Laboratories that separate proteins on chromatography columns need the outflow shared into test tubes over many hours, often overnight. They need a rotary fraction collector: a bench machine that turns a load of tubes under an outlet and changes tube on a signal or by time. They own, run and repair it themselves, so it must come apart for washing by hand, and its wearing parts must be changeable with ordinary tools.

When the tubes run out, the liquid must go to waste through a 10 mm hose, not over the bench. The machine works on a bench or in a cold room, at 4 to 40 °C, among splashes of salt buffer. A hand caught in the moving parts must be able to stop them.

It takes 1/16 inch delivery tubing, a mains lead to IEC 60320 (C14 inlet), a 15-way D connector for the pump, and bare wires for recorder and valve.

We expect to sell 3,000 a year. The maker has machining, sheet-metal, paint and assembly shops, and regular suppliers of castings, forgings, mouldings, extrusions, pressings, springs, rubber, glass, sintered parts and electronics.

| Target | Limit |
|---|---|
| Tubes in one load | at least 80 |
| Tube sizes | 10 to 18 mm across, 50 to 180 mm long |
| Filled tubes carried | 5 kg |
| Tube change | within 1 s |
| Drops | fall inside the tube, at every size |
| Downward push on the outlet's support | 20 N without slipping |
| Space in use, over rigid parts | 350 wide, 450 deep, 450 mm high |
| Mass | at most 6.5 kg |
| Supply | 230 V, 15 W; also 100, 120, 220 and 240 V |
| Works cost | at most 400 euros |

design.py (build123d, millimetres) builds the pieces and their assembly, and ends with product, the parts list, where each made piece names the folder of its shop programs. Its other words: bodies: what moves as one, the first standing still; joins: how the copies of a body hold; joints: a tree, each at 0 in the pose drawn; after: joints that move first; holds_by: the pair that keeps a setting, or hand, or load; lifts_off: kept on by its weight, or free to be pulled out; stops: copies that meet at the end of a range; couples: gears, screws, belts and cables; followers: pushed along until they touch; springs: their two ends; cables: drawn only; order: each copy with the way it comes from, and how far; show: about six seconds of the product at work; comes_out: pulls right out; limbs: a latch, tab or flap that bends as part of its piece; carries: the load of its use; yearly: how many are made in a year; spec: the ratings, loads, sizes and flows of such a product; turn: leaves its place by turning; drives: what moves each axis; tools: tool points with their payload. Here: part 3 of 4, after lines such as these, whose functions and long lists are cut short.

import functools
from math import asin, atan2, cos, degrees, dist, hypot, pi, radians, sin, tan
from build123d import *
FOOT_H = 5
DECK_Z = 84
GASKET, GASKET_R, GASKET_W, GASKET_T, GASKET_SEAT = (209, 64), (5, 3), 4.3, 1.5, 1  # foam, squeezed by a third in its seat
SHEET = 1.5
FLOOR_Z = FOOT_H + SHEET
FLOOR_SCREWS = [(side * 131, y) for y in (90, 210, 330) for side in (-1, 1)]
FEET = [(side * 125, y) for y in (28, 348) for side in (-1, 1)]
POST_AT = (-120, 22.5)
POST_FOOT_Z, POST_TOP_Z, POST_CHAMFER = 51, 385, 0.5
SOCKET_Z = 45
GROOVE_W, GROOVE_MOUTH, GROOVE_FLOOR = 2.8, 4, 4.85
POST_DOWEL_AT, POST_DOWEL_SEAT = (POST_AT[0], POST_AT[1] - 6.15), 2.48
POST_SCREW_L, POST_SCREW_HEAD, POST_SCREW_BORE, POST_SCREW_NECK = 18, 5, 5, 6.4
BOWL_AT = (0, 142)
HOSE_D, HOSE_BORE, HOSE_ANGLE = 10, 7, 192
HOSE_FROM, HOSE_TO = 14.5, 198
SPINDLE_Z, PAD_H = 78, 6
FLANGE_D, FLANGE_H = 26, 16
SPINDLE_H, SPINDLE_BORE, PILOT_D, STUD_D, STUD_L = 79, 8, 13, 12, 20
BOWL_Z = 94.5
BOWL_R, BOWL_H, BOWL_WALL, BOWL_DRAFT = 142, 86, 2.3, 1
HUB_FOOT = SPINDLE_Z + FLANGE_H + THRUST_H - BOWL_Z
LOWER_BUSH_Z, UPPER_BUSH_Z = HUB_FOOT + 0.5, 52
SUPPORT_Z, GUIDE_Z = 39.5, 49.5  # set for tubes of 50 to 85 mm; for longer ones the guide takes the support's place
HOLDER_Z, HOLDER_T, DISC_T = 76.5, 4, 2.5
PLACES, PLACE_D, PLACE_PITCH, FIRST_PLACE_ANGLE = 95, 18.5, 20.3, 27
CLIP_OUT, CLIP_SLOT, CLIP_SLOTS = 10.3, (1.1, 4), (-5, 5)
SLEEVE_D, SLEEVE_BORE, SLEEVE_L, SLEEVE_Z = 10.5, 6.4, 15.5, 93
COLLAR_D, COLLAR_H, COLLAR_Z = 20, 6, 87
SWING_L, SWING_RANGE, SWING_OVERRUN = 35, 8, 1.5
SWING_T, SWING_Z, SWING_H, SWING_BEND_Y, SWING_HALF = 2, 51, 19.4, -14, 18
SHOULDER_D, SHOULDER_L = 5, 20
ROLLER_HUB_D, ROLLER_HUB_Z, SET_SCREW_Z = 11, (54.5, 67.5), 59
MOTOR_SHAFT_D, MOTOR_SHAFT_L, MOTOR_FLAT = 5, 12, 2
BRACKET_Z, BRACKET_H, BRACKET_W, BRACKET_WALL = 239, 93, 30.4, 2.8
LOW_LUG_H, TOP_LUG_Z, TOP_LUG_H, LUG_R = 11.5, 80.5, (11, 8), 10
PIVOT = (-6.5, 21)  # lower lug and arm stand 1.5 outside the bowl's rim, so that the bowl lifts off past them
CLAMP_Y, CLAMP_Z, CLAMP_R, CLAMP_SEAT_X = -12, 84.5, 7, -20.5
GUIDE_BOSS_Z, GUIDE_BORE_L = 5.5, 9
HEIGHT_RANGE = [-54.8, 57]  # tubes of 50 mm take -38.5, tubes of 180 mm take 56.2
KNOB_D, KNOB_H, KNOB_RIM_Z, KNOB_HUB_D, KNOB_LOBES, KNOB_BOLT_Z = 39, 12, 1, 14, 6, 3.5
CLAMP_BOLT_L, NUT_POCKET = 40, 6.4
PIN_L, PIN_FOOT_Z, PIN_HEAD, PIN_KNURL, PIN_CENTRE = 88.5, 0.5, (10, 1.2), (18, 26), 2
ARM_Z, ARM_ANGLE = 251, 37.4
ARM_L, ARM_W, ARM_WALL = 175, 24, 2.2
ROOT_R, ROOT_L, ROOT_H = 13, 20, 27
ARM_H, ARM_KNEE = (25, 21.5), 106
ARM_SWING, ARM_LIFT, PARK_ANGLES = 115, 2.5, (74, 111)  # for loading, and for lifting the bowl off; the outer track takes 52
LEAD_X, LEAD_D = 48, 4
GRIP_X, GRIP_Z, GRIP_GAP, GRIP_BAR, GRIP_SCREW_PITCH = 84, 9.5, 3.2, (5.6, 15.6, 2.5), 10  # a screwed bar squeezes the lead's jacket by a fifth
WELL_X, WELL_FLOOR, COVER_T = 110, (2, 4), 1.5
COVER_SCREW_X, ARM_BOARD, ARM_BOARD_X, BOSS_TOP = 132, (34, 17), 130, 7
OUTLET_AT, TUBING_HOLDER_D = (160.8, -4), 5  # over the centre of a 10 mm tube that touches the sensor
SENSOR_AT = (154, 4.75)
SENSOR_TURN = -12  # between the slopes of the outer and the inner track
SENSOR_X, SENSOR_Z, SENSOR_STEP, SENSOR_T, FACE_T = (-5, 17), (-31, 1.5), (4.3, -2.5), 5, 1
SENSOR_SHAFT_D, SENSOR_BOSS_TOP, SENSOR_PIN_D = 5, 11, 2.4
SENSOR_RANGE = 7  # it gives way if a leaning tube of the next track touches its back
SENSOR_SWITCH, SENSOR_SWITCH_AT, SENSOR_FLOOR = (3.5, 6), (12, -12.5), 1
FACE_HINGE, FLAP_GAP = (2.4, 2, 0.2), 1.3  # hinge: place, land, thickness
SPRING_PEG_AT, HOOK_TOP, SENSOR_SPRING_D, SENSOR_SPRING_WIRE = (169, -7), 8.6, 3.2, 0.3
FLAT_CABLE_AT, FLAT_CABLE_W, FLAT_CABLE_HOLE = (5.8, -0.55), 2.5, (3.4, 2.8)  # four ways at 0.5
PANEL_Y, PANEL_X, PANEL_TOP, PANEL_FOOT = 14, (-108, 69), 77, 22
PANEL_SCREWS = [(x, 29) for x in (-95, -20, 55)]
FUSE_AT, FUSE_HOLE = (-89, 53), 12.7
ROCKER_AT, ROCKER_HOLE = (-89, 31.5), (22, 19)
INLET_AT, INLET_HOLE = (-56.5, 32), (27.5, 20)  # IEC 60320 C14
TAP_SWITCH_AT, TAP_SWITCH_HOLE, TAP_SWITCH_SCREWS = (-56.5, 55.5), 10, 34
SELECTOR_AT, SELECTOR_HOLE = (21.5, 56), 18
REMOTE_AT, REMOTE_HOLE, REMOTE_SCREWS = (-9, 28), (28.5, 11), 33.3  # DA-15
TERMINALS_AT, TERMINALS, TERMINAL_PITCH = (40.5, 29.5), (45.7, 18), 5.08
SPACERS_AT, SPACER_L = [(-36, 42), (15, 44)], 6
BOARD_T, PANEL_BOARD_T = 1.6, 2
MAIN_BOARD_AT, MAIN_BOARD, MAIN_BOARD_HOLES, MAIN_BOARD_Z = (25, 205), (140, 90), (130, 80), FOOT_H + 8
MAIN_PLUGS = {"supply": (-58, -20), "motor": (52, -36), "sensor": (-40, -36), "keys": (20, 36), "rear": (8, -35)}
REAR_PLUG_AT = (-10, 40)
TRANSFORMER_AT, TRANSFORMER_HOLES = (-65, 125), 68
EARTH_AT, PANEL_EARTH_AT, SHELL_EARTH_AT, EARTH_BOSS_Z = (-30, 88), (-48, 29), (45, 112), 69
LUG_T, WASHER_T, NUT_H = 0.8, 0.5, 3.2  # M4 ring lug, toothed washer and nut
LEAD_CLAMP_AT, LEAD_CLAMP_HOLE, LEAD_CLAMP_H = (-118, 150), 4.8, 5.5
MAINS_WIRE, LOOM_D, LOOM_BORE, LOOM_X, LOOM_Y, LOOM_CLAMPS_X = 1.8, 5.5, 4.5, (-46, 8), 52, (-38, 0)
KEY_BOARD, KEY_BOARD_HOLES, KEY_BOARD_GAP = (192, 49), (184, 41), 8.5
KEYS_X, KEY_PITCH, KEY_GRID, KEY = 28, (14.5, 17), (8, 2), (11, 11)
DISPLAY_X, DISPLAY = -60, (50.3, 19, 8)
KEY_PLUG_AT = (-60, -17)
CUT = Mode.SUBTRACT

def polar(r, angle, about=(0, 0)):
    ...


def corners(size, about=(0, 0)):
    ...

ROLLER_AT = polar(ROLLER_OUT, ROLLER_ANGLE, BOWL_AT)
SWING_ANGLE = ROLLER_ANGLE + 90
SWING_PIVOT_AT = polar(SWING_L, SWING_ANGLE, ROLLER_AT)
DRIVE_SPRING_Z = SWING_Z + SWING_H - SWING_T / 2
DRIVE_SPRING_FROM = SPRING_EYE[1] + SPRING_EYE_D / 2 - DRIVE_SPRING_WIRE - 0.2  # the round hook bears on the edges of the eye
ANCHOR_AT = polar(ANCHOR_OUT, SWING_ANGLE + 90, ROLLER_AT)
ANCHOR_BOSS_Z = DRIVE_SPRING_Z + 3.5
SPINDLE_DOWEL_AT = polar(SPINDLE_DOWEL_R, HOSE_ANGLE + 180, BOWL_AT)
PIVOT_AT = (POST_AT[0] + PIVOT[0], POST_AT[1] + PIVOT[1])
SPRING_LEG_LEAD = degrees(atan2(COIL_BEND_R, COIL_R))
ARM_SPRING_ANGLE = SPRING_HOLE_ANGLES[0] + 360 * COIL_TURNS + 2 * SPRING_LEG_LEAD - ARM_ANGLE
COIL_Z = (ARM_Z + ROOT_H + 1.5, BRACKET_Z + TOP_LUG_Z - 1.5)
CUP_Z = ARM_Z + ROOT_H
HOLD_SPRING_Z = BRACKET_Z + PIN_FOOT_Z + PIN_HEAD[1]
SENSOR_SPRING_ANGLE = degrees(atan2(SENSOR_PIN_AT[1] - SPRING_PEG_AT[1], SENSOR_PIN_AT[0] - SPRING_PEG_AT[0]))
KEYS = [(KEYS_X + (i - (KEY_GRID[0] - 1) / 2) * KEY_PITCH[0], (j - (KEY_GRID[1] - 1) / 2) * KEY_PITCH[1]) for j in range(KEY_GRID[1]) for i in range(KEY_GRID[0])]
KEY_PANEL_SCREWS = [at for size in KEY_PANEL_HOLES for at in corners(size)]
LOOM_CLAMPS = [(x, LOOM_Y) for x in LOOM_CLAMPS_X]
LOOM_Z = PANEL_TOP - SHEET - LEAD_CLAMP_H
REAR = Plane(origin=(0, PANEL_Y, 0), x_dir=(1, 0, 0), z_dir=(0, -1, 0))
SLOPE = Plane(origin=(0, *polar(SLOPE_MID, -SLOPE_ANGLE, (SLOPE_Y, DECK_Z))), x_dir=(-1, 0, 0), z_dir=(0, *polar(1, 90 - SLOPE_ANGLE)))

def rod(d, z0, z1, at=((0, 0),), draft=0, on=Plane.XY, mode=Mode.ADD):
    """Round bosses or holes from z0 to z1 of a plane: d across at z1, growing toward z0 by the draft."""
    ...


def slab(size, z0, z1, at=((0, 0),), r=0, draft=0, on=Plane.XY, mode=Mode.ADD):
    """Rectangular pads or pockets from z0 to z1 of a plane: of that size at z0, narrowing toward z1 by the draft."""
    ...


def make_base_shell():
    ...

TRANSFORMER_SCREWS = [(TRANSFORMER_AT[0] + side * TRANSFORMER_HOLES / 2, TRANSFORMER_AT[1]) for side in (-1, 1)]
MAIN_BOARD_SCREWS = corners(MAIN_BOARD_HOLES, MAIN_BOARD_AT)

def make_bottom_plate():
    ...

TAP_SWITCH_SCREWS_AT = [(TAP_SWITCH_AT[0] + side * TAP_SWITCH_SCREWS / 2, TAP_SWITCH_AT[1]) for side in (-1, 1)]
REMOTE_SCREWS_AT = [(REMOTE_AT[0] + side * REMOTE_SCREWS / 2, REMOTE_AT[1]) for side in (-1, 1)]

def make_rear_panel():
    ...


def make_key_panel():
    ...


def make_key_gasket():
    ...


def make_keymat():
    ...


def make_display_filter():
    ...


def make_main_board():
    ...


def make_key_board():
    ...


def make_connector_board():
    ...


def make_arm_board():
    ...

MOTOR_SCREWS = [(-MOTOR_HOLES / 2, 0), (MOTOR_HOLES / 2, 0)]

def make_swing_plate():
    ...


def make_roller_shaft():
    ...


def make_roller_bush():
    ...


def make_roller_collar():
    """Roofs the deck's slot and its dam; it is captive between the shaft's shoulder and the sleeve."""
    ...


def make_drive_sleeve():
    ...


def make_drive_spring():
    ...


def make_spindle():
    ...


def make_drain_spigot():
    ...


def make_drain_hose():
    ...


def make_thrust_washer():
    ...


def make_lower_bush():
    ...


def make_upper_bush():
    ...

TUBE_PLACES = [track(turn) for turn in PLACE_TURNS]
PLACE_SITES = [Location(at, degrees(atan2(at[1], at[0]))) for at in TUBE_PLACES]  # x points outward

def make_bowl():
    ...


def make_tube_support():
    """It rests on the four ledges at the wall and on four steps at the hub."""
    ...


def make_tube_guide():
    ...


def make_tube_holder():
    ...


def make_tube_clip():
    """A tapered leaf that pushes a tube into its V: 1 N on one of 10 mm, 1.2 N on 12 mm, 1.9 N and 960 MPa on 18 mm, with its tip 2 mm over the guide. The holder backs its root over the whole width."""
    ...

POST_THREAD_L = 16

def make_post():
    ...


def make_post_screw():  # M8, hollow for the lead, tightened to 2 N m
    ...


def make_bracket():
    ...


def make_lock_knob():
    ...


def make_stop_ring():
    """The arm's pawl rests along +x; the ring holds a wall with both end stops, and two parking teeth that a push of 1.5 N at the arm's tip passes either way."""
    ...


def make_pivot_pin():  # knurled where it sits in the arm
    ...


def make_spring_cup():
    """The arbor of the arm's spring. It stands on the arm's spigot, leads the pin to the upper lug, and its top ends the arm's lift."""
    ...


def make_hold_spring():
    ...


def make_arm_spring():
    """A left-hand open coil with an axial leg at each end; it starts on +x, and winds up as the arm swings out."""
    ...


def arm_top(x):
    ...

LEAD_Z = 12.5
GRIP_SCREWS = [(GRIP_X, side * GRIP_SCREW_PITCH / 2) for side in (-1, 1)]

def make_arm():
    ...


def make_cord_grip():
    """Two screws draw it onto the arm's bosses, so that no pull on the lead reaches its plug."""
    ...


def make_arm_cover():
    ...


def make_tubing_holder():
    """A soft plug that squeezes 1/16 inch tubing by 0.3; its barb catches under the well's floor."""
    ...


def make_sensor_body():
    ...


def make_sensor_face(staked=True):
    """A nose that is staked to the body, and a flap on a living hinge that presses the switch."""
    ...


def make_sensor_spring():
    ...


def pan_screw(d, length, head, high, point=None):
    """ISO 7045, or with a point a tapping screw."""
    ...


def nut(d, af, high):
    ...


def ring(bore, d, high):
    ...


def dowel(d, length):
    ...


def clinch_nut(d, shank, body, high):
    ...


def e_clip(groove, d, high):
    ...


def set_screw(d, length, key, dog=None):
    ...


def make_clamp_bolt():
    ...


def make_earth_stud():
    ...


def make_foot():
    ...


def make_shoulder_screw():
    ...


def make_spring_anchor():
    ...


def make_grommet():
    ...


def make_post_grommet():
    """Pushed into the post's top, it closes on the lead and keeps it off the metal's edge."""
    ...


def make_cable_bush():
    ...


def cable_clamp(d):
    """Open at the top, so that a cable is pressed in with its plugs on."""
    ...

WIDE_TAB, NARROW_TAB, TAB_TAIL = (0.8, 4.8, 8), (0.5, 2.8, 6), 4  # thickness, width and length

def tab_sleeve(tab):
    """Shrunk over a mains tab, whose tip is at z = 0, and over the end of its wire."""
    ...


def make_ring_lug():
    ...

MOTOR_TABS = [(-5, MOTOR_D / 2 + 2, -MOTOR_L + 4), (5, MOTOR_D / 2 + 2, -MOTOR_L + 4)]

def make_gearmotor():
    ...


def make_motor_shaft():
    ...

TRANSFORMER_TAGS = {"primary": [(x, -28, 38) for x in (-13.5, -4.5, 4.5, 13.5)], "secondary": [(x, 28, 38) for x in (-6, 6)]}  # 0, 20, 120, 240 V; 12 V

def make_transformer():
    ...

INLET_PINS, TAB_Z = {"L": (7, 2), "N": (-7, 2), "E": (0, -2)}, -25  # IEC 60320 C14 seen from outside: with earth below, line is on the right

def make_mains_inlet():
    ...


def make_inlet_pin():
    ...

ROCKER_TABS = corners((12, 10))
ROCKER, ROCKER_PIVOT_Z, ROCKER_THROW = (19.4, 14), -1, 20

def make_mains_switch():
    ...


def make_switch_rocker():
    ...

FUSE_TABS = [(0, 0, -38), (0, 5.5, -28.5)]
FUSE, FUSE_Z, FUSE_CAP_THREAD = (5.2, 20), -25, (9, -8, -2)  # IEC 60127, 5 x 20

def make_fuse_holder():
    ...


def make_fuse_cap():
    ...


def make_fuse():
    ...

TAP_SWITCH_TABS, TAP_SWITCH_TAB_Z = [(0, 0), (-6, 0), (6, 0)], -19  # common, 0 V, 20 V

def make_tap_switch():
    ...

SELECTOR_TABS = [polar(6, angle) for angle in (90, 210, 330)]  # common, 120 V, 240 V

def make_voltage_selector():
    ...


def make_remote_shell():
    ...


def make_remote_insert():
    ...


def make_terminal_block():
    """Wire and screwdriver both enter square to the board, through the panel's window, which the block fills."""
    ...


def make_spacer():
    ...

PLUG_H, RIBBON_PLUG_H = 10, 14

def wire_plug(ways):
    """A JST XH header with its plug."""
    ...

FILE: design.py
def ribbon_plug(ways):
    """A keyed box header with its ribbon cable socket."""
    with BuildPart() as part:
        slab((1.27 * ways + 7.6, 8.9), 0, 9)
        slab((1.27 * ways + 4.6, 6), 9, RIBBON_PLUG_H)
        slab((3.8, 1.4), 9, 11, [(0, -3.6)])
    return part.part


ARM_PLUG_X, ARM_FLAT_PLUG_X, LEAD_PLUG_TAIL = -12, 12.5, 4


def make_lead_plug():
    """A JST SH header; its plug, 4 x 2.8, passes the post's screw, the post and the arm's hole on the lead."""
    with BuildPart() as part:
        slab((4.25, 5), 0, 2.95)
        slab((LEAD_PLUG_TAIL, 4), 0.1, 2.9, [(-LEAD_PLUG_TAIL / 2, 0)])
    return part.part


def make_flat_socket():
    with BuildPart() as part:
        slab((4.6, 9.4), 0, 2)
        slab((1, FLAT_CABLE_W + 0.1), 0.7, 1.1, [(2, 0)], mode=CUT)
    return part.part


def make_display():
    with BuildPart() as part:
        slab(DISPLAY[:2], 0, DISPLAY[2])
        for digit in range(4):
            x = (digit - 1.5) * 12.7
            slab((5, 1.2), DISPLAY[2] - 0.2, DISPLAY[2], [(x, y) for y in (-6.5, 0, 6.5)], mode=CUT)
            slab((1.2, 4.8), DISPLAY[2] - 0.2, DISPLAY[2], corners((6.8, 6.5), (x, 0)), mode=CUT)
    return part.part


def make_sensor_switch():
    with BuildPart() as part:
        slab(SENSOR_SWITCH, 0, 1.8)
        rod(1.9, 0.5, 1.8, mode=CUT)
    return part.part


def make_sensor_button():
    with BuildPart() as part:
        rod(1.8, 1.5, SENSOR_T - FACE_T - SENSOR_FLOOR)
    return part.part


# ---------------------------------------------------------------- places

def on_rear(at, z=0, flip=False):
    return REAR.location * Location((*at, z), (0, 180 if flip else 0, 0))


def on_slope(at=(0, 0), z=0, flip=False):
    return SLOPE.location * Location((*at, z), (0, 180 if flip else 0, 0))


def upright(at, z, turn=0):
    return Location((*at, z), turn)


def hanging(at, z):
    return Location((*at, z), (180, 0, 0))


SWING = upright(ROLLER_AT, 0, SWING_ANGLE)
SPINDLE = upright(BOWL_AT, SPINDLE_Z, HOSE_ANGLE)
BOWL = upright(BOWL_AT, BOWL_Z)
BRACKET = upright(POST_AT, BRACKET_Z)
KNOB = BRACKET * Location((CLAMP_SEAT_X - 1.6, CLAMP_Y, CLAMP_Z), (0, -90, 0)) * Rot(0, 0, 12)
ARM = upright(PIVOT_AT, ARM_Z, ARM_ANGLE)
SENSOR = ARM * upright(SENSOR_AT, 0, SENSOR_TURN)
MAIN = upright(MAIN_BOARD_AT, MAIN_BOARD_Z)
TRANSFORMER = upright(TRANSFORMER_AT, FLOOR_Z)
ARM_BOARD_TOP = ARM * Pos(ARM_BOARD_X, 0, BOSS_TOP + BOARD_T)
REAR_BOARD_Z = -SHEET - SPACER_L - PANEL_BOARD_T
KEY_BOARD_Z = -KEY_BOARD_GAP - PANEL_BOARD_T
ALONG_X, ALONG_Y, AGAINST_Y = Rot(0, 90, 0), Rot(-90, 0, 0), Rot(90, 0, 0)
SENSOR_SEAT = SENSOR * Pos(SENSOR_SWITCH_AT[0], SENSOR_T / 2 - SENSOR_FLOOR, SENSOR_SWITCH_AT[1]) * AGAINST_Y
SENSOR_SPRING = ARM * upright(SPRING_PEG_AT, BOSS_TOP, SENSOR_SPRING_ANGLE) * Pos(-SENSOR_PIN_D / 2 - SENSOR_SPRING_WIRE, 0) * ALONG_X * Rot(0, 0, 90)
BONDING_Z = FLOOR_Z + LUG_T + WASHER_T + NUT_H
# The inlet's earth has the first nut of the main stud to itself; from the second, a lead goes to the rear panel and one to the shell.
EARTH_LUGS = [upright(EARTH_AT, FLOOR_Z), upright(EARTH_AT, BONDING_Z, -90), upright(EARTH_AT, BONDING_Z + LUG_T, 90), upright(PANEL_EARTH_AT, FLOOR_Z + SHEET, 180), hanging(SHELL_EARTH_AT, EARTH_BOSS_Z) * Rot(0, 0, -90)]
EARTH_WASHERS = [EARTH_LUGS[k] * Pos(0, 0, LUG_T) for k in (0, 2, 3, 4)]
WIDE_TABS = [on_rear(at) * Pos(*tab, TAB_Z) for at, tabs in ((INLET_AT, (INLET_PINS["L"], INLET_PINS["N"])), (ROCKER_AT, ROCKER_TABS)) for tab in tabs]
NARROW_TABS = [*[on_rear(FUSE_AT) * Location(tab, 90) for tab in FUSE_TABS], *[on_rear(TAP_SWITCH_AT) * Pos(*tab, TAP_SWITCH_TAB_Z) for tab in TAP_SWITCH_TABS],
               *[on_rear(SELECTOR_AT) * Pos(*tab, TAB_Z) for tab in SELECTOR_TABS], *[TRANSFORMER * Pos(*tag) * ALONG_Y * Rot(0, 0, 90) for tag in TRANSFORMER_TAGS["primary"]]]

if __name__ == "__main__":
    m25x6, m25x12, grip_screw = pan_screw(2.5, 6, 5, 2.1), pan_screw(2.5, 12, 5, 2.1), pan_screw(2.2, 9.5, 4.2, 1.8, 1.76)
    m3x6, m3x8 = [pan_screw(3, length, 5.6, 2.4) for length in (6, 8)]
    m4x5, m4x6, m4x8 = [pan_screw(4, length, 8, 3.1) for length in (5, 6, 8)]
    m3_washer, m4_washer, m4_nut, lug, stud = ring(3.2, 6, 0.4), ring(4.3, 8, WASHER_T), nut(4, 7, NUT_H), make_ring_lug(), make_earth_stud()
    clip, foot, spacer, inlet_pin = make_tube_clip(), make_foot(), make_spacer(), make_inlet_pin()
    wide_sleeve, narrow_sleeve, loom_clamp = tab_sleeve(WIDE_TAB), tab_sleeve(NARROW_TAB), cable_clamp(LOOM_D)
    board_standoff, key_standoff, small_nut = ring(3, 4.2, 8), ring(3, 4.2, 10), nut(2.5, 5, 2)
    panel_nut, transformer_nut = clinch_nut(3, 4.2, 6.3, 1.5), clinch_nut(4, 5.4, 7.9, 2)
    plug_2, plug_3, plug_10, plug_14 = wire_plug(2), wire_plug(3), ribbon_plug(10), ribbon_plug(14)
    assembly = Compound(children=[
        Location() * make_base_shell(),  # Base shell-1
        Pos(0, 0, FOOT_H) * make_bottom_plate(),  # Bottom plate-1
        *[hanging(at, FOOT_H) * m3x8 for at in FLOOR_SCREWS],  # Floor screw
        *[upright(at, FOOT_H) * foot for at in FEET],  # Foot
        Location() * make_rear_panel(),  # Rear panel-1
        *[upright(at, FLOOR_Z + SHEET) * panel_nut for at in PANEL_SCREWS],  # Panel nut
        *[hanging(at, FOOT_H) * m3x6 for at in PANEL_SCREWS],  # Panel screw
        on_rear(INLET_AT) * make_mains_inlet(),  # Mains inlet-1
        *[on_rear(INLET_AT) * Pos(*at) * inlet_pin for at in INLET_PINS.values()],  # Inlet pin
        on_rear(ROCKER_AT) * make_mains_switch(),  # Mains switch-1
        on_rear(ROCKER_AT, ROCKER_PIVOT_Z) * make_switch_rocker(),  # Switch rocker-1
        on_rear(FUSE_AT) * make_fuse_holder(),  # Fuse holder-1
        on_rear(FUSE_AT, FUSE_Z) * make_fuse(),  # Fuse-1
        on_rear(FUSE_AT) * make_fuse_cap(),  # Fuse cap-1
        on_rear(FUSE_AT, -SHEET - 3) * nut(12.4, 14.5, 3),  # Fuse holder nut-1
        on_rear(TAP_SWITCH_AT) * make_tap_switch(),  # Tap switch-1
        *[on_rear(at) * Rot(0, 0, 45) * m4x6 for at in TAP_SWITCH_SCREWS_AT],  # Tap switch screw
        on_rear(SELECTOR_AT) * make_voltage_selector(),  # Voltage selector-1
        *[place * wide_sleeve for place in WIDE_TABS],  # Wide tab sleeve
        *[place * narrow_sleeve for place in NARROW_TABS],  # Narrow tab sleeve
        *[hanging(at, PANEL_TOP - SHEET) * Rot(0, 0, 90) * loom_clamp for at in LOOM_CLAMPS],  # Mains clamp
        Pos(LOOM_X[0], LOOM_Y, LOOM_Z) * ALONG_X * ring(LOOM_BORE, LOOM_D, LOOM_X[1] - LOOM_X[0]),  # Mains sleeving-1
        on_rear((0, 0), REAR_BOARD_Z) * make_connector_board(),  # Connector board-1
        on_rear(REMOTE_AT) * make_remote_shell(),  # Remote shell-1
        on_rear(REMOTE_AT) * make_remote_insert(),  # Remote insert-1
        *[on_rear(at) * m25x6 for at in REMOTE_SCREWS_AT],  # Remote screw
        on_rear(TERMINALS_AT) * make_terminal_block(),  # Terminal block-1
        on_rear(REAR_PLUG_AT, REAR_BOARD_Z, True) * plug_14,  # Rear ribbon plug-1
        *[on_rear(at, -SHEET - SPACER_L) * spacer for at in SPACERS_AT],  # Spacer
        *[on_rear(at) * Rot(0, 0, 45) * m25x12 for at in SPACERS_AT],  # Spacer screw
        *[on_rear(at, REAR_BOARD_Z - 2) * small_nut for at in SPACERS_AT],  # Spacer nut
        TRANSFORMER * make_transformer(),  # Transformer-1
        *[hanging(at, FOOT_H) * transformer_nut for at in TRANSFORMER_SCREWS],  # Transformer nut
        *[upright(at, FLOOR_Z + 1) * m4_washer for at in TRANSFORMER_SCREWS],  # Transformer washer
        *[upright(at, FLOOR_Z + 1 + WASHER_T) * m4x5 for at in TRANSFORMER_SCREWS],  # Transformer screw
        *[upright(at, z) * stud for at, z in ((EARTH_AT, FOOT_H), (PANEL_EARTH_AT, FLOOR_Z))],  # Earth stud
        *[place * lug for place in EARTH_LUGS],  # Earth lug
        *[place * m4_washer for place in EARTH_WASHERS],  # Earth washer
        *[place * Pos(0, 0, WASHER_T) * m4_nut for place in EARTH_WASHERS[:3]],  # Earth nut
        EARTH_WASHERS[3] * Pos(0, 0, WASHER_T) * m4x8,  # Earth screw-1
        upright(LEAD_CLAMP_AT, FLOOR_Z) * cable_clamp(LEAD_D),  # Lead clamp-1
        *[upright(at, FOOT_H) * board_standoff for at in MAIN_BOARD_SCREWS],  # Board standoff
        MAIN * make_main_board(),  # Main board-1
        *[upright(at, MAIN_BOARD_Z + BOARD_T) * m3x6 for at in MAIN_BOARD_SCREWS],  # Board screw
        MAIN * Pos(*MAIN_PLUGS["supply"], BOARD_T) * plug_2,  # Supply plug-1
        MAIN * Pos(*MAIN_PLUGS["motor"], BOARD_T) * plug_2,  # Motor plug-1
        MAIN * Pos(*MAIN_PLUGS["sensor"], BOARD_T) * plug_3,  # Sensor plug-1
        MAIN * Pos(*MAIN_PLUGS["rear"], BOARD_T) * plug_14,  # Rear ribbon plug-2
        MAIN * Pos(*MAIN_PLUGS["keys"], BOARD_T) * plug_10,  # Key ribbon plug-1
        on_slope() * make_key_panel(),  # Key panel-1
        on_slope(z=-GASKET_SEAT) * make_key_gasket(),  # Key gasket-1
        *[on_slope(at, SHEET) * m3x6 for at in KEY_PANEL_SCREWS],  # Key panel screw
        on_slope((DISPLAY_X, 0), SHEET) * make_display_filter(),  # Display filter-1
        on_slope() * make_keymat(),  # Keymat-1
        *[on_slope(at, SHEET, True) * key_standoff for at in corners(KEY_BOARD_HOLES)],  # Key standoff
        on_slope(z=KEY_BOARD_Z) * make_key_board(),  # Key board-1
        on_slope((DISPLAY_X, 0), -KEY_BOARD_GAP) * make_display(),  # Display-1
        on_slope(KEY_PLUG_AT, KEY_BOARD_Z, True) * plug_10,  # Key ribbon plug-2
        *[on_slope(at, KEY_BOARD_Z, True) * m3x6 for at in corners(KEY_BOARD_HOLES)],  # Key board screw
        SWING * Pos(0, 0, SWING_Z) * make_swing_plate(),  # Swing plate-1
        upright(SWING_PIVOT_AT, SWING_Z) * make_shoulder_screw(),  # Shoulder screw-1
        SWING * Pos(0, 0, SWING_Z) * make_gearmotor(),  # Gearmotor-1
        SWING * Pos(0, 0, SWING_Z) * make_motor_shaft(),  # Motor shaft-1
        *[SWING * Pos(*at, SWING_Z + SWING_T) * m3_washer for at in MOTOR_SCREWS],  # Motor washer
        *[SWING * Pos(*at, SWING_Z + SWING_T + 0.4) * m3x6 for at in MOTOR_SCREWS],  # Motor screw
        SWING * Pos(0, 0, SWING_Z + SWING_H) * make_roller_bush(),  # Roller bush-1
        SWING * Pos(0, 0, ROLLER_HUB_Z[0]) * make_roller_shaft(),  # Roller shaft-1
        SWING * Pos(0, MOTOR_FLAT + 3, SET_SCREW_Z) * ALONG_Y * set_screw(3, 3, 1.5),  # Roller set screw-1
        upright(ROLLER_AT, COLLAR_Z) * make_roller_collar(),  # Roller collar-1
        upright(ROLLER_AT, SLEEVE_Z) * make_drive_sleeve(),  # Drive sleeve-1
        SWING * Pos(0, DRIVE_SPRING_FROM, DRIVE_SPRING_Z) * ALONG_Y * Rot(0, 0, 90) * make_drive_spring(),  # Drive spring-1
        upright(ANCHOR_AT, ANCHOR_BOSS_Z) * make_spring_anchor(),  # Spring anchor-1
        SPINDLE * make_spindle(),  # Spindle-1
        upright(SPINDLE_DOWEL_AT, SPINDLE_Z - 4) * dowel(3, 8),  # Spindle dowel-1
        hanging(BOWL_AT, SPINDLE_Z - PAD_H) * nut(STUD_D, 18, 10.8),  # Spindle nut-1
        SPINDLE * Pos(FLANGE_D / 2, 0, HOSE_D / 2) * ALONG_X * make_drain_spigot(),  # Drain spigot-1
        SPINDLE * Pos(HOSE_FROM, 0, HOSE_D / 2) * ALONG_X * make_drain_hose(),  # Drain hose-1
        upright(BOWL_AT, SPINDLE_Z + FLANGE_H) * make_thrust_washer(),  # Thrust washer-1
        BOWL * make_bowl(),  # Bowl-1
        BOWL * Pos(0, 0, LOWER_BUSH_Z) * make_lower_bush(),  # Lower bush-1
        BOWL * Pos(0, 0, UPPER_BUSH_Z) * make_upper_bush(),  # Upper bush-1
        BOWL * Pos(0, 0, SUPPORT_Z) * make_tube_support(),  # Tube support-1
        BOWL * Pos(0, 0, GUIDE_Z) * make_tube_guide(),  # Tube guide-1
        BOWL * Pos(0, 0, HOLDER_Z) * make_tube_holder(),  # Tube holder-1
        *[BOWL * place * Pos(CLIP_OUT, 0, HOLDER_Z) * clip for place in PLACE_SITES],  # Tube clip
        upright(POST_AT, POST_FOOT_Z) * make_post(),  # Post-1
        upright(POST_AT, SOCKET_Z) * make_post_screw(),  # Post screw-1
        upright(POST_AT, SOCKET_Z - POST_SCREW_HEAD) * make_cable_bush(),  # Cable bush-1
        upright(POST_AT, POST_TOP_Z, 90) * make_post_grommet(),  # Post grommet-1
        upright(POST_DOWEL_AT, SOCKET_Z + 0.5) * dowel(2.5, 10),  # Post dowel-1
        BRACKET * make_bracket(),  # Bracket-1
        BRACKET * Pos(0, -GROOVE_FLOOR - 12.3, GUIDE_BOSS_Z) * AGAINST_Y * set_screw(4, 12, 2, (2.5, 2.2)),  # Guide screw-1
        KNOB * make_lock_knob(),  # Lock knob-1
        KNOB * Pos(0, 0, KNOB_BOLT_Z) * make_clamp_bolt(),  # Clamp bolt-1
        KNOB * Pos(0, 0, -1.6) * ring(6.4, 12, 1.6),  # Clamp washer-1
        BRACKET * Plane((BRACKET_W / 2 - NUT_POCKET, CLAMP_Y, CLAMP_Z), (0, 1, 0), (1, 0, 0)).location * nut(6, 10, 5.2),  # Clamp nut-1
        upright(PIVOT_AT, BRACKET_Z + LOW_LUG_H, ARM_ANGLE + 180) * make_stop_ring(),  # Stop ring-1
        upright(PIVOT_AT, BRACKET_Z + PIN_FOOT_Z) * make_pivot_pin(),  # Pivot pin-1
        upright(PIVOT_AT, CUP_Z) * make_spring_cup(),  # Spring cup-1
        upright(PIVOT_AT, HOLD_SPRING_Z) * make_hold_spring(),  # Hold-down spring-1
        upright(PIVOT_AT, COIL_Z[0], ARM_ANGLE + ARM_SPRING_ANGLE - SPRING_LEG_LEAD) * make_arm_spring(),  # Arm spring-1
        ARM * make_arm(),  # Arm-1
        ARM * Location((LEAD_X, 0, arm_top(LEAD_X) - ARM_WALL / 2), (0, degrees(atan2(ARM_H[0] - ARM_H[1], ARM_KNEE - ROOT_L - 4)), 0)) * make_grommet(),  # Grommet-1
        ARM * Pos(0, 0, GRIP_Z) * make_cord_grip(),  # Cord grip-1
        *[ARM * hanging(at, GRIP_Z - GRIP_BAR[2]) * grip_screw for at in GRIP_SCREWS],  # Cord grip screw
        ARM * Pos(ARM_BOARD_X, 0, BOSS_TOP) * make_arm_board(),  # Arm board-1
        ARM_BOARD_TOP * Pos(ARM_PLUG_X, 0) * make_lead_plug(),  # Lead plug-1
        ARM_BOARD_TOP * Pos(ARM_FLAT_PLUG_X, 0) * make_flat_socket(),  # Flat cable socket-1
        ARM * Pos(0, 0, ARM_H[1]) * make_arm_cover(),  # Arm cover-1
        ARM * hanging((COVER_SCREW_X, 0), WELL_FLOOR[0]) * pan_screw(2.2, 13, 4.2, 1.8, 1.76),  # Cover screw-1
        ARM * Pos(*OUTLET_AT) * make_tubing_holder(),  # Tubing holder-1
        SENSOR * make_sensor_body(),  # Sensor body-1
        SENSOR * make_sensor_face(),  # Sensor face-1
        SENSOR_SEAT * make_sensor_switch(),  # Sensor switch-1
        SENSOR_SEAT * make_sensor_button(),  # Sensor button-1
        SENSOR * Pos(0, 0, SENSOR_BOSS_TOP + 0.02) * e_clip(3.2, 7, 0.6),  # Sensor clip-1
        SENSOR_SPRING * make_sensor_spring(),  # Sensor spring-1
    ])


# ---------------------------------------------------------------- product

X, Y, Z, BACK, BELOW = [1, 0, 0], [0, 1, 0], [0, 0, 1], [0, -1, 0], [0, 0, -1]
SLOPE_OUT, SLOPE_IN = list(SLOPE.z_dir), list(-SLOPE.z_dir)
UNDER_BRIM = [[0, 0, 15], [0, 55, 0]]


def spot(place, x=0, y=0, z=0):
    return [round(v, 3) for v in (place * Pos(x, y, z)).position]


def way(place, x=0, y=0, z=0):
    return [round(b - a, 3) for a, b in zip(spot(place), spot(place, x, y, z))]


def copies(name, count):
    return [f"{name}-{k + 1}" for k in range(count)]


def put(names, source=None, travel=25, **more):
    step = {"put": [names] if isinstance(names, str) else names, **more}
    return {**step, "from": source, "travel": travel} if source else step


def group(name, *steps):
    return {"group": name, "steps": list(steps)}


def made(folder, material, finish, **more):
    return {"folder": folder, "material": material, "finish": finish, **more}


def bought(name, finish, material, grams, **more):
    return {"bought": name, "finish": finish, "material": material, "grams": grams, **more}


def thread(male, d, pitch, at, z0, z1):
    return {"male": male, "d": d, "pitch": pitch, "from": [*at, z0], "to": [*at, z1]}


def wire(d, finish, *points):
    """A cable through (place, direction) on the base, or (body, place, direction)."""
    return {"d": d, "finish": finish, "through": [["base"] * (len(p) == 2) + [list(v) if isinstance(v, tuple) else v for v in p] for p in points]}


def off(tip, out=1):
    """A mains wire leaves its tab along y, straight through the tab's sleeve."""
    return [((tip[0], tip[1] + out * along, tip[2]), (0, out, 0)) for along in (0, TAB_TAIL)]


def onto(tip, out=1):
    return [(at, (0, -out, 0)) for at, _ in reversed(off(tip, out))]


def hairpin(finish, a, b, depth):
    """A mains wire from one tab of the rear panel to another."""
    return wire(MAINS_WIRE, finish, *off(a), (((a[0] + b[0]) / 2, depth, (a[2] + b[2]) / 2), (b[0] - a[0], 0, b[2] - a[2])), *onto(b))


def loom(k, *points):
    """A wire from one of the selector's tabs, through the sleeving under the panel's top flange."""
    y, z = polar(1.15, 90 + 120 * k, (LOOM_Y, LOOM_Z))
    return wire(MAINS_WIRE, "brown plastic", *off(tab(SELECTOR_AT, *SELECTOR_TABS[k])), *[((x, y, z), (-1, 0, 0)) for x in reversed(LOOM_X)], *points)


def tab(at, x=0, y=0, z=TAB_Z):
    return spot(on_rear(at), x, y, z)


def main_plug(name, x=0, high=PLUG_H):
    return spot(MAIN * Pos(*MAIN_PLUGS[name], BOARD_T), x, 0, high)


PRIMARY, SECONDARY = [[spot(TRANSFORMER, *tag) for tag in tags] for tags in TRANSFORMER_TAGS.values()]
KEY_PLUG = on_slope(KEY_PLUG_AT, KEY_BOARD_Z, True)
SLATE, MAINS_BLACK, EARTH_GREEN = "#3a404b plastic", "#26272b plastic", "#9ac437 plastic"
EARTH_ENDS = [(spot(place, 0, -14, 1.8), way(place, y=-1), way(place, y=1)) for place in EARTH_LUGS]  # a lug's barrel, the way out of it and the way in
GEARMOTOR = "geared DC motor 12 V 3 W, 33 mm, 270 rpm, 0.06 N m"
INLET = "mains inlet IEC 60320 C14, snap-in, 250 V 10 A"
MAINS_SWITCH = "rocker switch, two poles, snap-in, 250 V 6 A, with its own detent"
TUBE_SWITCH = "detector switch 3.5 x 6 on a flat cable 2.5 wide, 0.15 N, closes at 0.4 of 1 mm, 12 V 50 mA"
REMOTE = "D-sub socket DA-15, straight pins, threaded ears"

# Supply rails and what they feed
#   Mains, 15 VA: the inlet's line pin, the fuse, the two-pole switch; the neutral pin goes straight to the switch. The selector puts the live core on the transformer's 120 or 240 V tag
#   and the tap switch the neutral on its 0 or 20 V tag, which gives 100, 120, 220 and 240 V. Bottom plate, rear panel and shell each have their own earth lead.
#   Every mains tab is sleeved. The selector's three wires pass the connector board and its ribbon in clamped sleeving, 25 mm above them, and GND is earthed at a screw of the main board.
#   12 V AC, 1.2 A: transformer to the supply plug of the main board, through a resettable fuse there (1.1 A), rectified to 15 V.
#   15 V, 0.7 A: two DRV8871 bridges (3.6 A, proof against shorts). One drives and brakes the gearmotor by the motor wires: 0.25 A running, and its start is limited from 1 A to 0.43 A.
#   The other drives the valve terminals (0.2 A, limited to 0.25 A) by two cores of the rear ribbon.
#   5 V, 0.15 A, from a step-down module: processor, event relay and the monitor's differential converter, which has two cores of its own; keys and display by the key ribbon;
#   tube sensor by the lead through the post and the flat cable. The lead is held in the base, in the post's top and in the arm. Its slack hangs outside, in a loop of 234 mm
#   between the two grommets, of which the head takes 225 at its lowest, so none of it slides in the post.
#   A step ends only when the tube switch has been open for 20 ms and then closes again. The old tube keeps it closed for the first 2 to 23 degrees of the bowl's turn; the next tube then lifts
#   the arm, which opens it for 4 degrees (70 ms) at least, and closes it under the outlet. If that takes over 2 s (a jam, the last tube), the processor stops the motor and counts no tube.
#   The processor pulses the motor's bridge by the tube's number, so that no tube passes the sensor at over 100 mm/s and a full bowl stops under the outlet: the bowl turns
#   at 45 degrees a second for the first tube, rising to its full 60 from radius 95 inward.
#   There is no encoder, brake, fan or stop button: the mains switch cuts the drive.
#   The leads between chassis and shell are long enough to be plugged and screwed with the shell on its right side and the chassis lying beside it.
CABLES = [
    hairpin("brown plastic", tab(INLET_AT, *INLET_PINS["L"]), tab(FUSE_AT, *FUSE_TABS[0]), 70),
    hairpin("brown plastic", tab(FUSE_AT, *FUSE_TABS[1]), tab(ROCKER_AT, *ROCKER_TABS[2]), 66),
    hairpin("blue plastic", tab(INLET_AT, *INLET_PINS["N"]), tab(ROCKER_AT, *ROCKER_TABS[3]), 53),
    hairpin("blue plastic", tab(ROCKER_AT, *ROCKER_TABS[1]), tab(TAP_SWITCH_AT, *TAP_SWITCH_TABS[0], TAP_SWITCH_TAB_Z), 66),
    *[wire(MAINS_WIRE, "blue plastic", *off(tab(TAP_SWITCH_AT, *TAP_SWITCH_TABS[k + 1], TAP_SWITCH_TAB_Z)), *onto(PRIMARY[k], -1)) for k in (0, 1)],
    loom(0, ((-92, 76, 48), (-0.4, 0, -1)), *onto(tab(ROCKER_AT, *ROCKER_TABS[0]))),
    *[loom(k, *onto(PRIMARY[k + 1], -1)) for k in (1, 2)],
    wire(2.2, EARTH_GREEN, (tab(INLET_AT, *INLET_PINS["E"]), Y), EARTH_ENDS[0][::2]),

    wire(2.2, EARTH_GREEN, EARTH_ENDS[3][:2], ((-56, 74, 12), Y), EARTH_ENDS[1][::2]),
    wire(2.2, EARTH_GREEN, EARTH_ENDS[2][:2], ((48, 84, 13), X), ((86, 121, 32), (0, 1, 0.5)), ((50, 161, 56), (-1, 0, 0.1)), ((17, 128, 61), (0, -1, 0.2)), EARTH_ENDS[4][::2]),
    *[wire(1.6, "yellow plastic", (SECONDARY[k], Y), ((-48 + 5 * k, 178 - 5 * k, 44), (1, 0.8, -0.3)), (main_plug("supply", 2.5 * k - 1.25), BELOW)) for k in (0, 1)],
    *[wire(1.4, finish, (main_plug("motor", 2.5 * k - 1.25), Z), ((100, 186 - 3 * k, 50), (1, 0, 0)), ((122 - 3 * k, 150, 36), (0, -1, -0.5)), ((84 - 3 * k, 102, 14), (-0.7, -1, 0)), ("swing plate", spot(SWING * Pos(0, 0, SWING_Z), *MOTOR_TABS[k]), way(SWING, y=-1)))
      for k, finish in enumerate(("red plastic", "black plastic"))],
    wire(1, "grey plastic", (spot(on_rear(REAR_PLUG_AT, REAR_BOARD_Z - RIBBON_PLUG_H)), Y), ((REAR_PLUG_AT[0] + 14, 100, 34), (0.4, 1, 0)), (main_plug("rear", high=RIBBON_PLUG_H), BELOW)),
    wire(1, "grey plastic", (main_plug("keys", high=RIBBON_PLUG_H), Z), ((46, 222, 56), Z), ((49, 258, 71), Y), ((52, 286, 42), (0, 0.3, -1)), ((56, 315, 16), Y), (spot(KEY_PLUG, z=RIBBON_PLUG_H), SLOPE_OUT)),
    wire(LEAD_D, "#e6e2cc plastic", (main_plug("sensor"), Z), ((-35, 195, 60), (-1, 0.6, 0)), ((-92, 202, 32), (-1, -0.3, -0.5)),
         *[((LEAD_CLAMP_AT[0], LEAD_CLAMP_AT[1] + y, FLOOR_Z + LEAD_CLAMP_H), BACK) for y in (5, -5)], ((-117, 100, 58), BACK), ((POST_AT[0], 48, 14), BACK),  # the hump lets the chassis lie beside the shell
         ((*POST_AT, SOCKET_Z - POST_SCREW_HEAD - 2), Z), ((*POST_AT, DECK_Z), Z), ((*POST_AT, POST_TOP_Z - 1), Z), ((-116, 11, 397), (0.35, -1, 0.1)), ((-106, -21, 367), (0.3, -0.65, -0.65)),
         ("bracket", (-91, -27, 325), (0.1, 0.75, -0.5)), ("arm", (-97, 39, 299), (-0.25, 0.75, -0.25)), ("arm", spot(ARM, LEAD_X, 0, ARM_H[0] + 1), BELOW), ("arm", spot(ARM, LEAD_X, 0, ARM_H[1] + 1), BELOW),
         ("arm", spot(ARM, LEAD_X + 13, 0, GRIP_Z), way(ARM, 1)), ("arm", spot(ARM, GRIP_X, 0, GRIP_Z + GRIP_GAP / 2), way(ARM, 1)), ("arm", spot(ARM, WELL_X - 4, 0, LEAD_Z - 0.7), way(ARM, 1)), ("arm", spot(ARM_BOARD_TOP, ARM_PLUG_X - LEAD_PLUG_TAIL, 0, 2.1), way(ARM, 1))),
    *[wire(0.3, "#c98a2b plastic", ("sensor", spot(SENSOR_SEAT, core, SENSOR_SWITCH[1] / 2, 1.55), Z), *[("sensor", spot(SENSOR, FLAT_CABLE_AT[0] + core, FLAT_CABLE_AT[1], z), Z) for z in (-3, 3)],
           ("arm", spot(ARM, SENSOR_AT[0] + 2.5, -0.6, 11 + core), way(ARM, -1, -0.2)), ("arm", spot(ARM_BOARD_TOP, ARM_FLAT_PLUG_X + 2.3, core, 0.9), way(ARM, -1))) for core in (-0.5, 0.5)],
]

FRICTION_RATIO = BOWL_R / (SLEEVE_D / 2)
CLIP_COPIES = copies("Tube clip", PLACES)
INLET_COPIES = ["Mains inlet-1", *copies("Inlet pin", 3)]
TAB_SLEEVES = [*copies("Wide tab sleeve", len(WIDE_TABS)), *copies("Narrow tab sleeve", len(NARROW_TABS))]
SLEEVED = ["Inlet pin-1", "Inlet pin-2", *4 * ["Mains switch-1"], *2 * ["Fuse holder-1"], *3 * ["Tap switch-1"], *3 * ["Voltage selector-1"], *4 * ["Transformer-1"]]


def place_angle(at):
    """The bowl's turn and the arm's swing that bring the outlet over a place."""
    reach, to_bowl = hypot(*OUTLET_AT), dist(PIVOT_AT, BOWL_AT)
    middle = degrees(atan2(BOWL_AT[1] - PIVOT_AT[1], BOWL_AT[0] - PIVOT_AT[0]))
    heading = middle + 2 * degrees(asin(hypot(*at) / (reach + to_bowl)))
    x, y = polar(reach, heading, PIVOT_AT)
    turn = degrees(atan2(y - BOWL_AT[1], x - BOWL_AT[0]) - atan2(at[1], at[0]))
    return turn, heading - ARM_ANGLE - degrees(atan2(OUTLET_AT[1], OUTLET_AT[0]))


def collecting():
    """The bowl's turn and the arm's swing at each place of a run."""
    stations, last = [], 180
    for at in TUBE_PLACES:
        turn, swing = place_angle(at)
        last -= (last - turn) % 360
        stations.append({"bowl": round(last, 1), "arm.turn": round(swing, 1)})
    return stations


def key_limb(number, x, y):
    w, h = [s / 2 + 0.3 for s in KEY]
    return {"name": f"key {number}", "of": "Keymat-1", "box": [[x - w, y - h, -KEY_BOARD_GAP], [x + w, y + h, SHEET + 3]], "at": spot(on_slope((x, y + h), -0.4)), "axis": list(SLOPE.x_dir), "range": [0, KEY_RANGE]}


RUN = collecting()
FLAP_RANGE, KEY_RANGE = 4.5, 4.5
PRESSED, RELEASED = {"sensor flap": FLAP_RANGE}, {"sensor flap": 0}

product = {
    "name": "Rotary fraction collector",
    "yearly": 3000,
    "pieces": {
        "Base shell": made("base_shell", "aluminium A380", "#2b2c2f paint"),
        "Bottom plate": made("bottom_plate", "galvanised steel DX51D", "zinc steel"),
        "Rear panel": made("rear_panel", "aluminium 5052-H32", "#e9e7df paint"),
        "Key panel": made("key_panel", "aluminium 5052-H32", "#e9e7df paint"),
        "Key gasket": made("key_gasket", "foam", "black rubber"),
        "Keymat": made("keymat", "silicone", "#5b6472 rubber"),
        "Display filter": made("display_filter", "acrylic", "#6e1512 plastic"),
        "Main board": made("main_board", "FR4", "green plastic"),
        "Key board": made("key_board", "FR4", "green plastic"),
        "Connector board": made("connector_board", "FR4", "green plastic"),
        "Arm board": made("arm_board", "FR4", "green plastic"),
        "Swing plate": made("swing_plate", "steel DC01", "zinc steel"),
        "Roller shaft": made("roller_shaft", "stainless steel 303", "stainless steel"),
        "Roller bush": made("roller_bush", "phosphor bronze", "bronze"),
        "Roller collar": made("roller_collar", "acetal (POM)", MAINS_BLACK),
        "Drive sleeve": made("drive_sleeve", "silicone", "#93a0ba rubber"),
        "Drive spring": made("drive_spring", "stainless steel 304", "stainless steel"),
        "Spindle": made("spindle", "stainless steel 316", "stainless steel"),
        "Drain spigot": made("drain_spigot", "stainless steel 316", "stainless steel"),
        "Drain hose": made("drain_hose", "silicone", "#dedbb8 rubber"),
        "Thrust washer": made("thrust_washer", "PA6", "#e4e0d0 plastic"),
        "Lower bush": made("lower_bush", "acetal (POM)", "white plastic"),
        "Upper bush": made("upper_bush", "acetal (POM)", "white plastic"),
        "Bowl": made("bowl", "PP", "#eeede6 plastic"),
        "Tube support": made("tube_support", "PP", "#55565a plastic"),
        "Tube guide": made("tube_guide", "PP", "#55565a plastic"),
        "Tube holder": made("tube_holder", "PP", "#66676a plastic"),
        "Tube clip": made("tube_clip", "stainless spring steel 301", "stainless steel", flexible=True),
        "Post": made("post", "aluminium 6063-T6", "anodised aluminium", threads=[thread(False, 8, 1.25, (0, 0), 0, POST_THREAD_L)]),
        "Post screw": made("post_screw", "brass C360", "brass", threads=[thread(True, 8, 1.25, (0, 0), 4.5, POST_SCREW_L)]),
        "Bracket": made("bracket", "PA6-GF30", SLATE),
        "Lock knob": made("lock_knob", "PA6-GF30", "#687185 plastic"),
        "Stop ring": made("stop_ring", "PA6-GF30", SLATE),
        "Pivot pin": made("pivot_pin", "stainless steel 303", "stainless steel"),
        "Arm spring": made("arm_spring", "stainless spring steel 301", "stainless steel", flexible=True),
        "Spring cup": made("spring_cup", "acetal (POM)", MAINS_BLACK),
        "Hold-down spring": made("hold_spring", "stainless steel 304", "stainless steel"),
        "Arm": made("arm", "PA6-GF30", SLATE),
        "Arm cover": made("arm_cover", "PA6-GF30", SLATE),
        "Cord grip": made("cord_grip", "PA6-GF30", SLATE),
        "Tubing holder": made("tubing_holder", "TPE", "black rubber"),
        "Sensor body": made("sensor_body", "PA6-GF30", "#d3d1c4 plastic"),
        "Sensor face": made("sensor_face", "PP", "#d3d1c4 plastic", set=True),
        "Sensor spring": made("sensor_spring", "stainless steel 304", "stainless steel"),
        **{name: {"bought": size} for name, size in {
            "Floor screw": "ISO7045 M3x8 A2", "Foot": "FOOT 20x5", "Panel nut": "CLINCH M3", "Panel screw": "ISO7045 M3x6 A2", "Tap switch screw": "ISO7045 M4x6 A2",
            "Remote screw": "ISO7045 M2.5x6 A2", "Spacer screw": "ISO7045 M2.5x12 A2", "Spacer nut": "ISO4032 M2.5", "Transformer nut": "CLINCH M4", "Transformer screw": "ISO7045 M4x5 A2",
            "Earth stud": "STUD M4x12", "Earth nut": "ISO4032 M4", "Earth screw": "ISO7045 M4x8 A2", "Board standoff": "STANDOFF M3x8", "Board screw": "ISO7045 M3x6 A2", "Key panel screw": "ISO7045 M3x6 A2",
            "Key standoff": "STANDOFF M3x10", "Key board screw": "ISO7045 M3x6 A2", "Motor screw": "ISO7045 M3x6 A2", "Roller set screw": "ISO4026 M3x3 A2", "Spindle dowel": "ISO2338 3x8",
            "Spindle nut": "ISO4032 M12", "Post dowel": "ISO2338 2.5x10", "Clamp bolt": "ISO4017 M6x40 A2", "Clamp washer": "ISO7089 M6", "Clamp nut": "ISO4032 M6",
            "Sensor clip": "DIN6799 3.2", "Cover screw": "TAPPING 2.2x13 A2", "Cord grip screw": "TAPPING 2.2x9.5 A2"}.items()},
        "Mains inlet": bought(INLET, MAINS_BLACK, "PA6-GF30 V0", 7),
        "Inlet pin": bought(INLET, "nickel", "brass", 1),
        "Mains switch": bought(MAINS_SWITCH, MAINS_BLACK, "PA6-GF30 V0", 8),
        "Switch rocker": bought(MAINS_SWITCH, "#34353a plastic", "PA6-GF30 V0", 2),
        "Fuse holder": bought("panel fuse holder 5 x 20 with a flat, 250 V 6 A", MAINS_BLACK, "PA6-GF30 V0", 6, threads=[thread(True, 12.4, 1, (0, 0), 0, -13), thread(False, FUSE_CAP_THREAD[0], 1, (0, 0), FUSE_CAP_THREAD[2], FUSE_CAP_THREAD[1] - 2)]),
        "Fuse": bought("fuse 5 x 20, T 200 mA 250 V", "nickel", "glass", 1),
        "Fuse cap": bought("screw cap of the panel holder", MAINS_BLACK, "PA6-GF30 V0", 1, threads=[thread(True, FUSE_CAP_THREAD[0], 1, (0, 0), FUSE_CAP_THREAD[2], FUSE_CAP_THREAD[1])]),
        "Fuse holder nut": bought("nut of the panel holder, 14.5 across flats", MAINS_BLACK, "PA6-GF30 V0", 1, threads=[thread(False, 12.4, 1, (0, 0), 0, 3)]),
        "Tap switch": bought("mains tap slide switch 100/220 - 120/240 V, 250 V 2 A", "black plastic", "PA6-GF30 V0", 8, threads=[thread(False, 4, 0.7, (side * TAP_SWITCH_SCREWS / 2, 0), -SHEET, -SHEET - 3) for side in (-1, 1)]),
        "Voltage selector": bought("rotary voltage selector 110/220 V, snap-in, keyed, 250 V 6 A", MAINS_BLACK, "PA6-GF30 V0", 9),
        "Remote shell": bought(REMOTE, "#b3a672 paint", "steel", 6, threads=[thread(False, 2.5, 0.45, (side * REMOTE_SCREWS / 2, 0), -SHEET, -SHEET - SPACER_L) for side in (-1, 1)]),
        "Remote insert": bought(REMOTE, "#b9bcc0 plastic", "PBT-GF30 V0", 3),
        "Terminal block": bought("front-entry board terminal block, 3 pairs of poles, pitch 5.08, two pins a pole, 24 V 2 A", "#ee9440 plastic", "PA6 V0", 14),
        "Spacer": bought("spacer 2.7 x 4.5 x 6", "nickel", "brass", 0.5),
        "Transformer": bought("mains transformer EI 54, 15 VA, 0-20-120-240 V to 12 V, with thermal fuse", "#6d6a62 paint", "steel", 520),
        "Earth lug": bought("crimp ring terminal M4", "tin", "copper", 1),
        **{name: bought(f"toothed lock washer DIN 6798 {size}", "stainless steel", "stainless steel 304", grams) for name, size, grams in (("Earth washer", "M4", 0.14), ("Transformer washer", "M4", 0.14), ("Motor washer", "M3", 0.06))},
        **{name: bought(f"open push-in nylon cable clamp for {d} mm, in a hole of {LEAD_CLAMP_HOLE}", "black plastic", "PA6", 0.8) for name, d in (("Lead clamp", LEAD_D), ("Mains clamp", LOOM_D))},
        "Mains sleeving": bought("insulating sleeving 4.5 x 0.5, 4 kV", "black plastic", "PVC", 0.6),
        **{name: bought(f"heat-shrink sleeve {size}, 600 V", "black plastic", "LDPE", 0.1) for name, size in (("Wide tab sleeve", "6.4 x 12"), ("Narrow tab sleeve", "4.8 x 10"))},
        "Cable bush": bought("slit snap-in nylon cable bush 4.2 x 5 x 23", "black plastic", "PA6", 0.1),
        "Supply plug": bought("JST XH header and plug, 2 ways, 3 A", "white plastic", "PA6 V0", 0.5),
        "Motor plug": bought("JST XH header and plug, 2 ways, 3 A", "white plastic", "PA6 V0", 0.5),
        "Sensor plug": bought("JST XH header and plug, 3 ways, 3 A", "white plastic", "PA6 V0", 0.6),
        "Rear ribbon plug": bought("box header and ribbon socket, 14 ways, 1 A", "grey plastic", "PBT-GF30 V0", 3),
        "Key ribbon plug": bought("box header and ribbon socket, 10 ways, 1 A", "grey plastic", "PBT-GF30 V0", 2.5),
        "Lead plug": bought("JST SH side-entry header and plug, 3 ways, 1 A", "white plastic", "PA6 V0", 0.1),
        "Flat cable socket": bought("flat cable socket, 4 ways, pitch 0.5", "white plastic", "PA6 V0", 0.2),
        "Display": bought("four-digit LED display CC56-12, 0.56 inch, red", "#3a1110 plastic", "PC", 8),
        "Sensor switch": bought(TUBE_SWITCH, "black plastic", "PA6", 0.2),
        "Sensor button": bought(TUBE_SWITCH, "white plastic", "PA6", 0.01),
        "Grommet": bought("slit rubber grommet 4 x 6", "black rubber", "rubber", 0.2),
        "Post grommet": bought("slit push-in rubber grommet 3.6 x 7 x 10", "#d9d6c8 rubber", "rubber", 0.4),
        "Gearmotor": bought(GEARMOTOR, "zinc steel", "steel", 130, threads=[thread(False, 3, 0.5, at, 0, -6) for at in MOTOR_SCREWS]),
        "Motor shaft": bought(GEARMOTOR, "steel", "steel", 4),
        "Shoulder screw": bought("shoulder screw 5 x 20, M4, with locking patch", "stainless steel", "stainless steel 304", 5, threads=[thread(True, 4, 0.7, (0, 0), SHOULDER_L, SHOULDER_L + 6.5)]),
        "Spring anchor": bought("shoulder screw 4 x 7, M3, with locking patch", "stainless steel", "stainless steel 304", 1, threads=[thread(True, 3, 0.5, (0, 0), 0, 5)]),
        "Guide screw": bought("set screw with dog point ISO 4028 M4 x 12, with locking patch", "blackened steel", "steel", 1, threads=[thread(True, 4, 0.7, (0, 0), 0, -9.4)]),
    },
    "bodies": {
        "base": ["Base shell-1"],
        "swing plate": ["Swing plate-1", "Gearmotor-1", *copies("Motor washer", 2), *copies("Motor screw", 2), "Roller bush-1"],
        "roller": ["Roller shaft-1", "Motor shaft-1", "Roller set screw-1", "Roller collar-1", "Drive sleeve-1"],
        "bowl": ["Bowl-1", "Lower bush-1", "Upper bush-1", "Tube support-1", "Tube guide-1", "Tube holder-1", *CLIP_COPIES],
        "bracket": ["Bracket-1", "Guide screw-1", "Clamp nut-1", "Clamp washer-1", "Stop ring-1", "Arm spring-1", "Hold-down spring-1"],
        "knob": ["Lock knob-1", "Clamp bolt-1"],
        "arm": ["Arm-1", "Pivot pin-1", "Spring cup-1", "Grommet-1", "Cord grip-1", *copies("Cord grip screw", 2), "Arm board-1", "Lead plug-1", "Flat cable socket-1", "Arm cover-1", "Cover screw-1", "Tubing holder-1", "Sensor spring-1"],
        "sensor": ["Sensor body-1", "Sensor face-1", "Sensor switch-1", "Sensor clip-1"],
        "button": ["Sensor button-1"],
        "rocker": ["Switch rocker-1"],
    },
    "joins": [
        *[[name, "Bottom plate-1", "glue"] for name in copies("Foot", 4)],
        *[[name, "Bottom plate-1", "press"] for name in [*copies("Board standoff", 4), *copies("Transformer nut", 2), "Earth stud-1"]],  # clinched into the sheet
        *[[name, "Rear panel-1", "press"] for name in [*copies("Panel nut", 3), "Earth stud-2"]],  # clinched into the sheet
        ["Lead clamp-1", "Bottom plate-1", "snap"],
        *[join for name in copies("Mains clamp", 2) for join in ([name, "Rear panel-1", "snap"], ["Mains sleeving-1", name, "clamp"])],
        *[[name, on, "press"] for name, on in zip(TAB_SLEEVES, SLEEVED)],  # shrunk on
        *[[name, "Rear panel-1", "snap"] for name in ("Mains inlet-1", "Mains switch-1", "Voltage selector-1")],
        *[[name, "Connector board-1", "solder"] for name in ("Remote insert-1", "Terminal block-1", "Rear ribbon plug-1")],
        *[[name, "Main board-1", "solder"] for name in ("Supply plug-1", "Motor plug-1", "Sensor plug-1", "Rear ribbon plug-2", "Key ribbon plug-1")],
        *[[name, "Key board-1", "solder"] for name in ("Display-1", "Key ribbon plug-2")],
        *[[name, "Arm board-1", "solder"] for name in ("Lead plug-1", "Flat cable socket-1")],
        *[[name, "Key panel-1", "press"] for name in copies("Key standoff", 4)],  # clinched into the sheet
        ["Display filter-1", "Key panel-1", "glue"],
        ["Roller bush-1", "Swing plate-1", "press"],
        ["Roller collar-1", "Roller shaft-1", "press"],
        ["Drive sleeve-1", "Roller shaft-1", "press"],  # stretched on
        ["Spindle dowel-1", "Spindle-1", "press"],
        ["Drain spigot-1", "Spindle-1", "braze"],
        ["Drain hose-1", "Drain spigot-1", "press"],  # stretched over the barb
        ["Post dowel-1", "Base shell-1", "press"],
        ["Cable bush-1", "Post screw-1", "snap"],
        ["Post grommet-1", "Post-1", "press"],
        ["Lower bush-1", "Bowl-1", "snap"],
        ["Upper bush-1", "Bowl-1", "snap"],
        ["Tube support-1", "Bowl-1", "rests"],
        ["Tube guide-1", "Bowl-1", "rests"],
        ["Tube holder-1", "Bowl-1", "snap"],
        *[[name, "Tube holder-1", "press"] for name in CLIP_COPIES],  # two barbed tabs each
        ["Lock knob-1", "Clamp bolt-1", "overmould"],
        ["Pivot pin-1", "Arm-1", "press"],
        ["Clamp nut-1", "Bracket-1", "press"],  # keyed by its hexagon and drawn home by the bolt
        ["Grommet-1", "Arm-1", "snap"],
        ["Tubing holder-1", "Arm-1", "snap"],
        ["Sensor face-1", "Sensor body-1", "stake"],
        ["Sensor switch-1", "Sensor body-1", "glue"],
        ["Sensor clip-1", "Sensor body-1", "snap"],
    ],
    "joints": [
        {"name": "bowl", "type": "hinge", "on": "base", "moves": "bowl", "at": spot(BOWL, z=HUB_FOOT + 4), "axis": Z, "lifts_off": True},
        {"name": "roller release", "type": "hinge", "on": "base", "moves": "swing plate", "at": [*SWING_PIVOT_AT, SWING_Z + SWING_H / 2], "axis": Z, "range": [0, SWING_RANGE]},  # with the bowl off, it goes 2 degrees further in
        {"name": "roller", "type": "hinge", "on": "swing plate", "moves": "roller", "at": [*ROLLER_AT, SWING_Z + SWING_H], "axis": Z},
        {"name": "lock", "type": "screw", "on": "bracket", "moves": "knob", "at": spot(KNOB), "axis": X, "pitch": 1, "range": [-2160, 0], "comes_out": True},
        {"name": "height", "type": "slide", "on": "base", "moves": "bracket", "at": spot(BRACKET, z=BRACKET_H / 2), "axis": Z, "range": HEIGHT_RANGE, "after": {"lock": -360}, "holds_by": ["Bracket-1", "Post-1"], "comes_out": True},
        {"name": "arm", "type": "turn-slide", "on": "bracket", "moves": "arm", "at": spot(BRACKET, *PIVOT, BRACKET_H / 2), "axis": Z, "range": {"slide": [0, ARM_LIFT], "turn": [0, ARM_SWING]}, "after": {"arm.slide": ARM_LIFT - 0.5}},  # the parking teeth lift it as it passes them
        {"name": "sensor", "type": "hinge", "on": "arm", "moves": "sensor", "at": spot(SENSOR, z=BOSS_TOP), "axis": Z, "range": [0, SENSOR_RANGE]},
        {"name": "tube switch", "type": "slide", "on": "sensor", "moves": "button", "at": spot(SENSOR_SEAT, z=1.5), "axis": way(SENSOR, y=1), "range": [0, 1]},
        {"name": "mains", "type": "hinge", "on": "base", "moves": "rocker", "at": spot(on_rear(ROCKER_AT, ROCKER_PIVOT_Z)), "axis": X, "range": [-ROCKER_THROW, 0], "holds_by": ["Switch rocker-1", "Mains switch-1"]},
    ],
    "limbs": [
        {"name": "sensor flap", "of": "Sensor face-1", "box": [[FACE_HINGE[0], -SENSOR_T, SENSOR_Z[0] - 1], [SENSOR_X[1] + 1, 0, SENSOR_Z[1] + 1]], "at": spot(SENSOR, FACE_HINGE[0], (FACE_HINGE[2] - SENSOR_T) / 2, SENSOR_Z[0] / 2),
         "axis": Z, "range": [0, FLAP_RANGE]},
        *[key_limb(k + 1, *at) for k, at in enumerate(KEYS)],
    ],
    "stops": [
        {"joint": "roller release", "at": SWING_RANGE, "between": ["Roller shaft-1", "Base shell-1"]},
        {"joint": "height", "at": HEIGHT_RANGE[0], "between": ["Sensor face-1", "Bowl-1"]},  # with the arm over the funnel
        {"joint": "arm.slide", "at": ARM_LIFT, "between": ["Spring cup-1", "Bracket-1"]},
        {"joint": "arm.turn", "at": 0, "between": ["Arm-1", "Stop ring-1"]},
        {"joint": "arm.turn", "at": ARM_SWING, "between": ["Arm-1", "Stop ring-1"]},
        {"joint": "sensor", "at": 0, "between": ["Sensor body-1", "Arm-1"]},
        {"joint": "sensor", "at": SENSOR_RANGE, "between": ["Sensor body-1", "Arm-1"]},
    ],
    "followers": [{"joint": "tube switch", "between": ["Sensor button-1", "sensor flap"], "toward": -1}],  # the switch's own spring
    "couples": [{"follows": "roller", "drive": "bowl", "between": ["Drive sleeve-1", "Bowl-1"], "friction": True}],
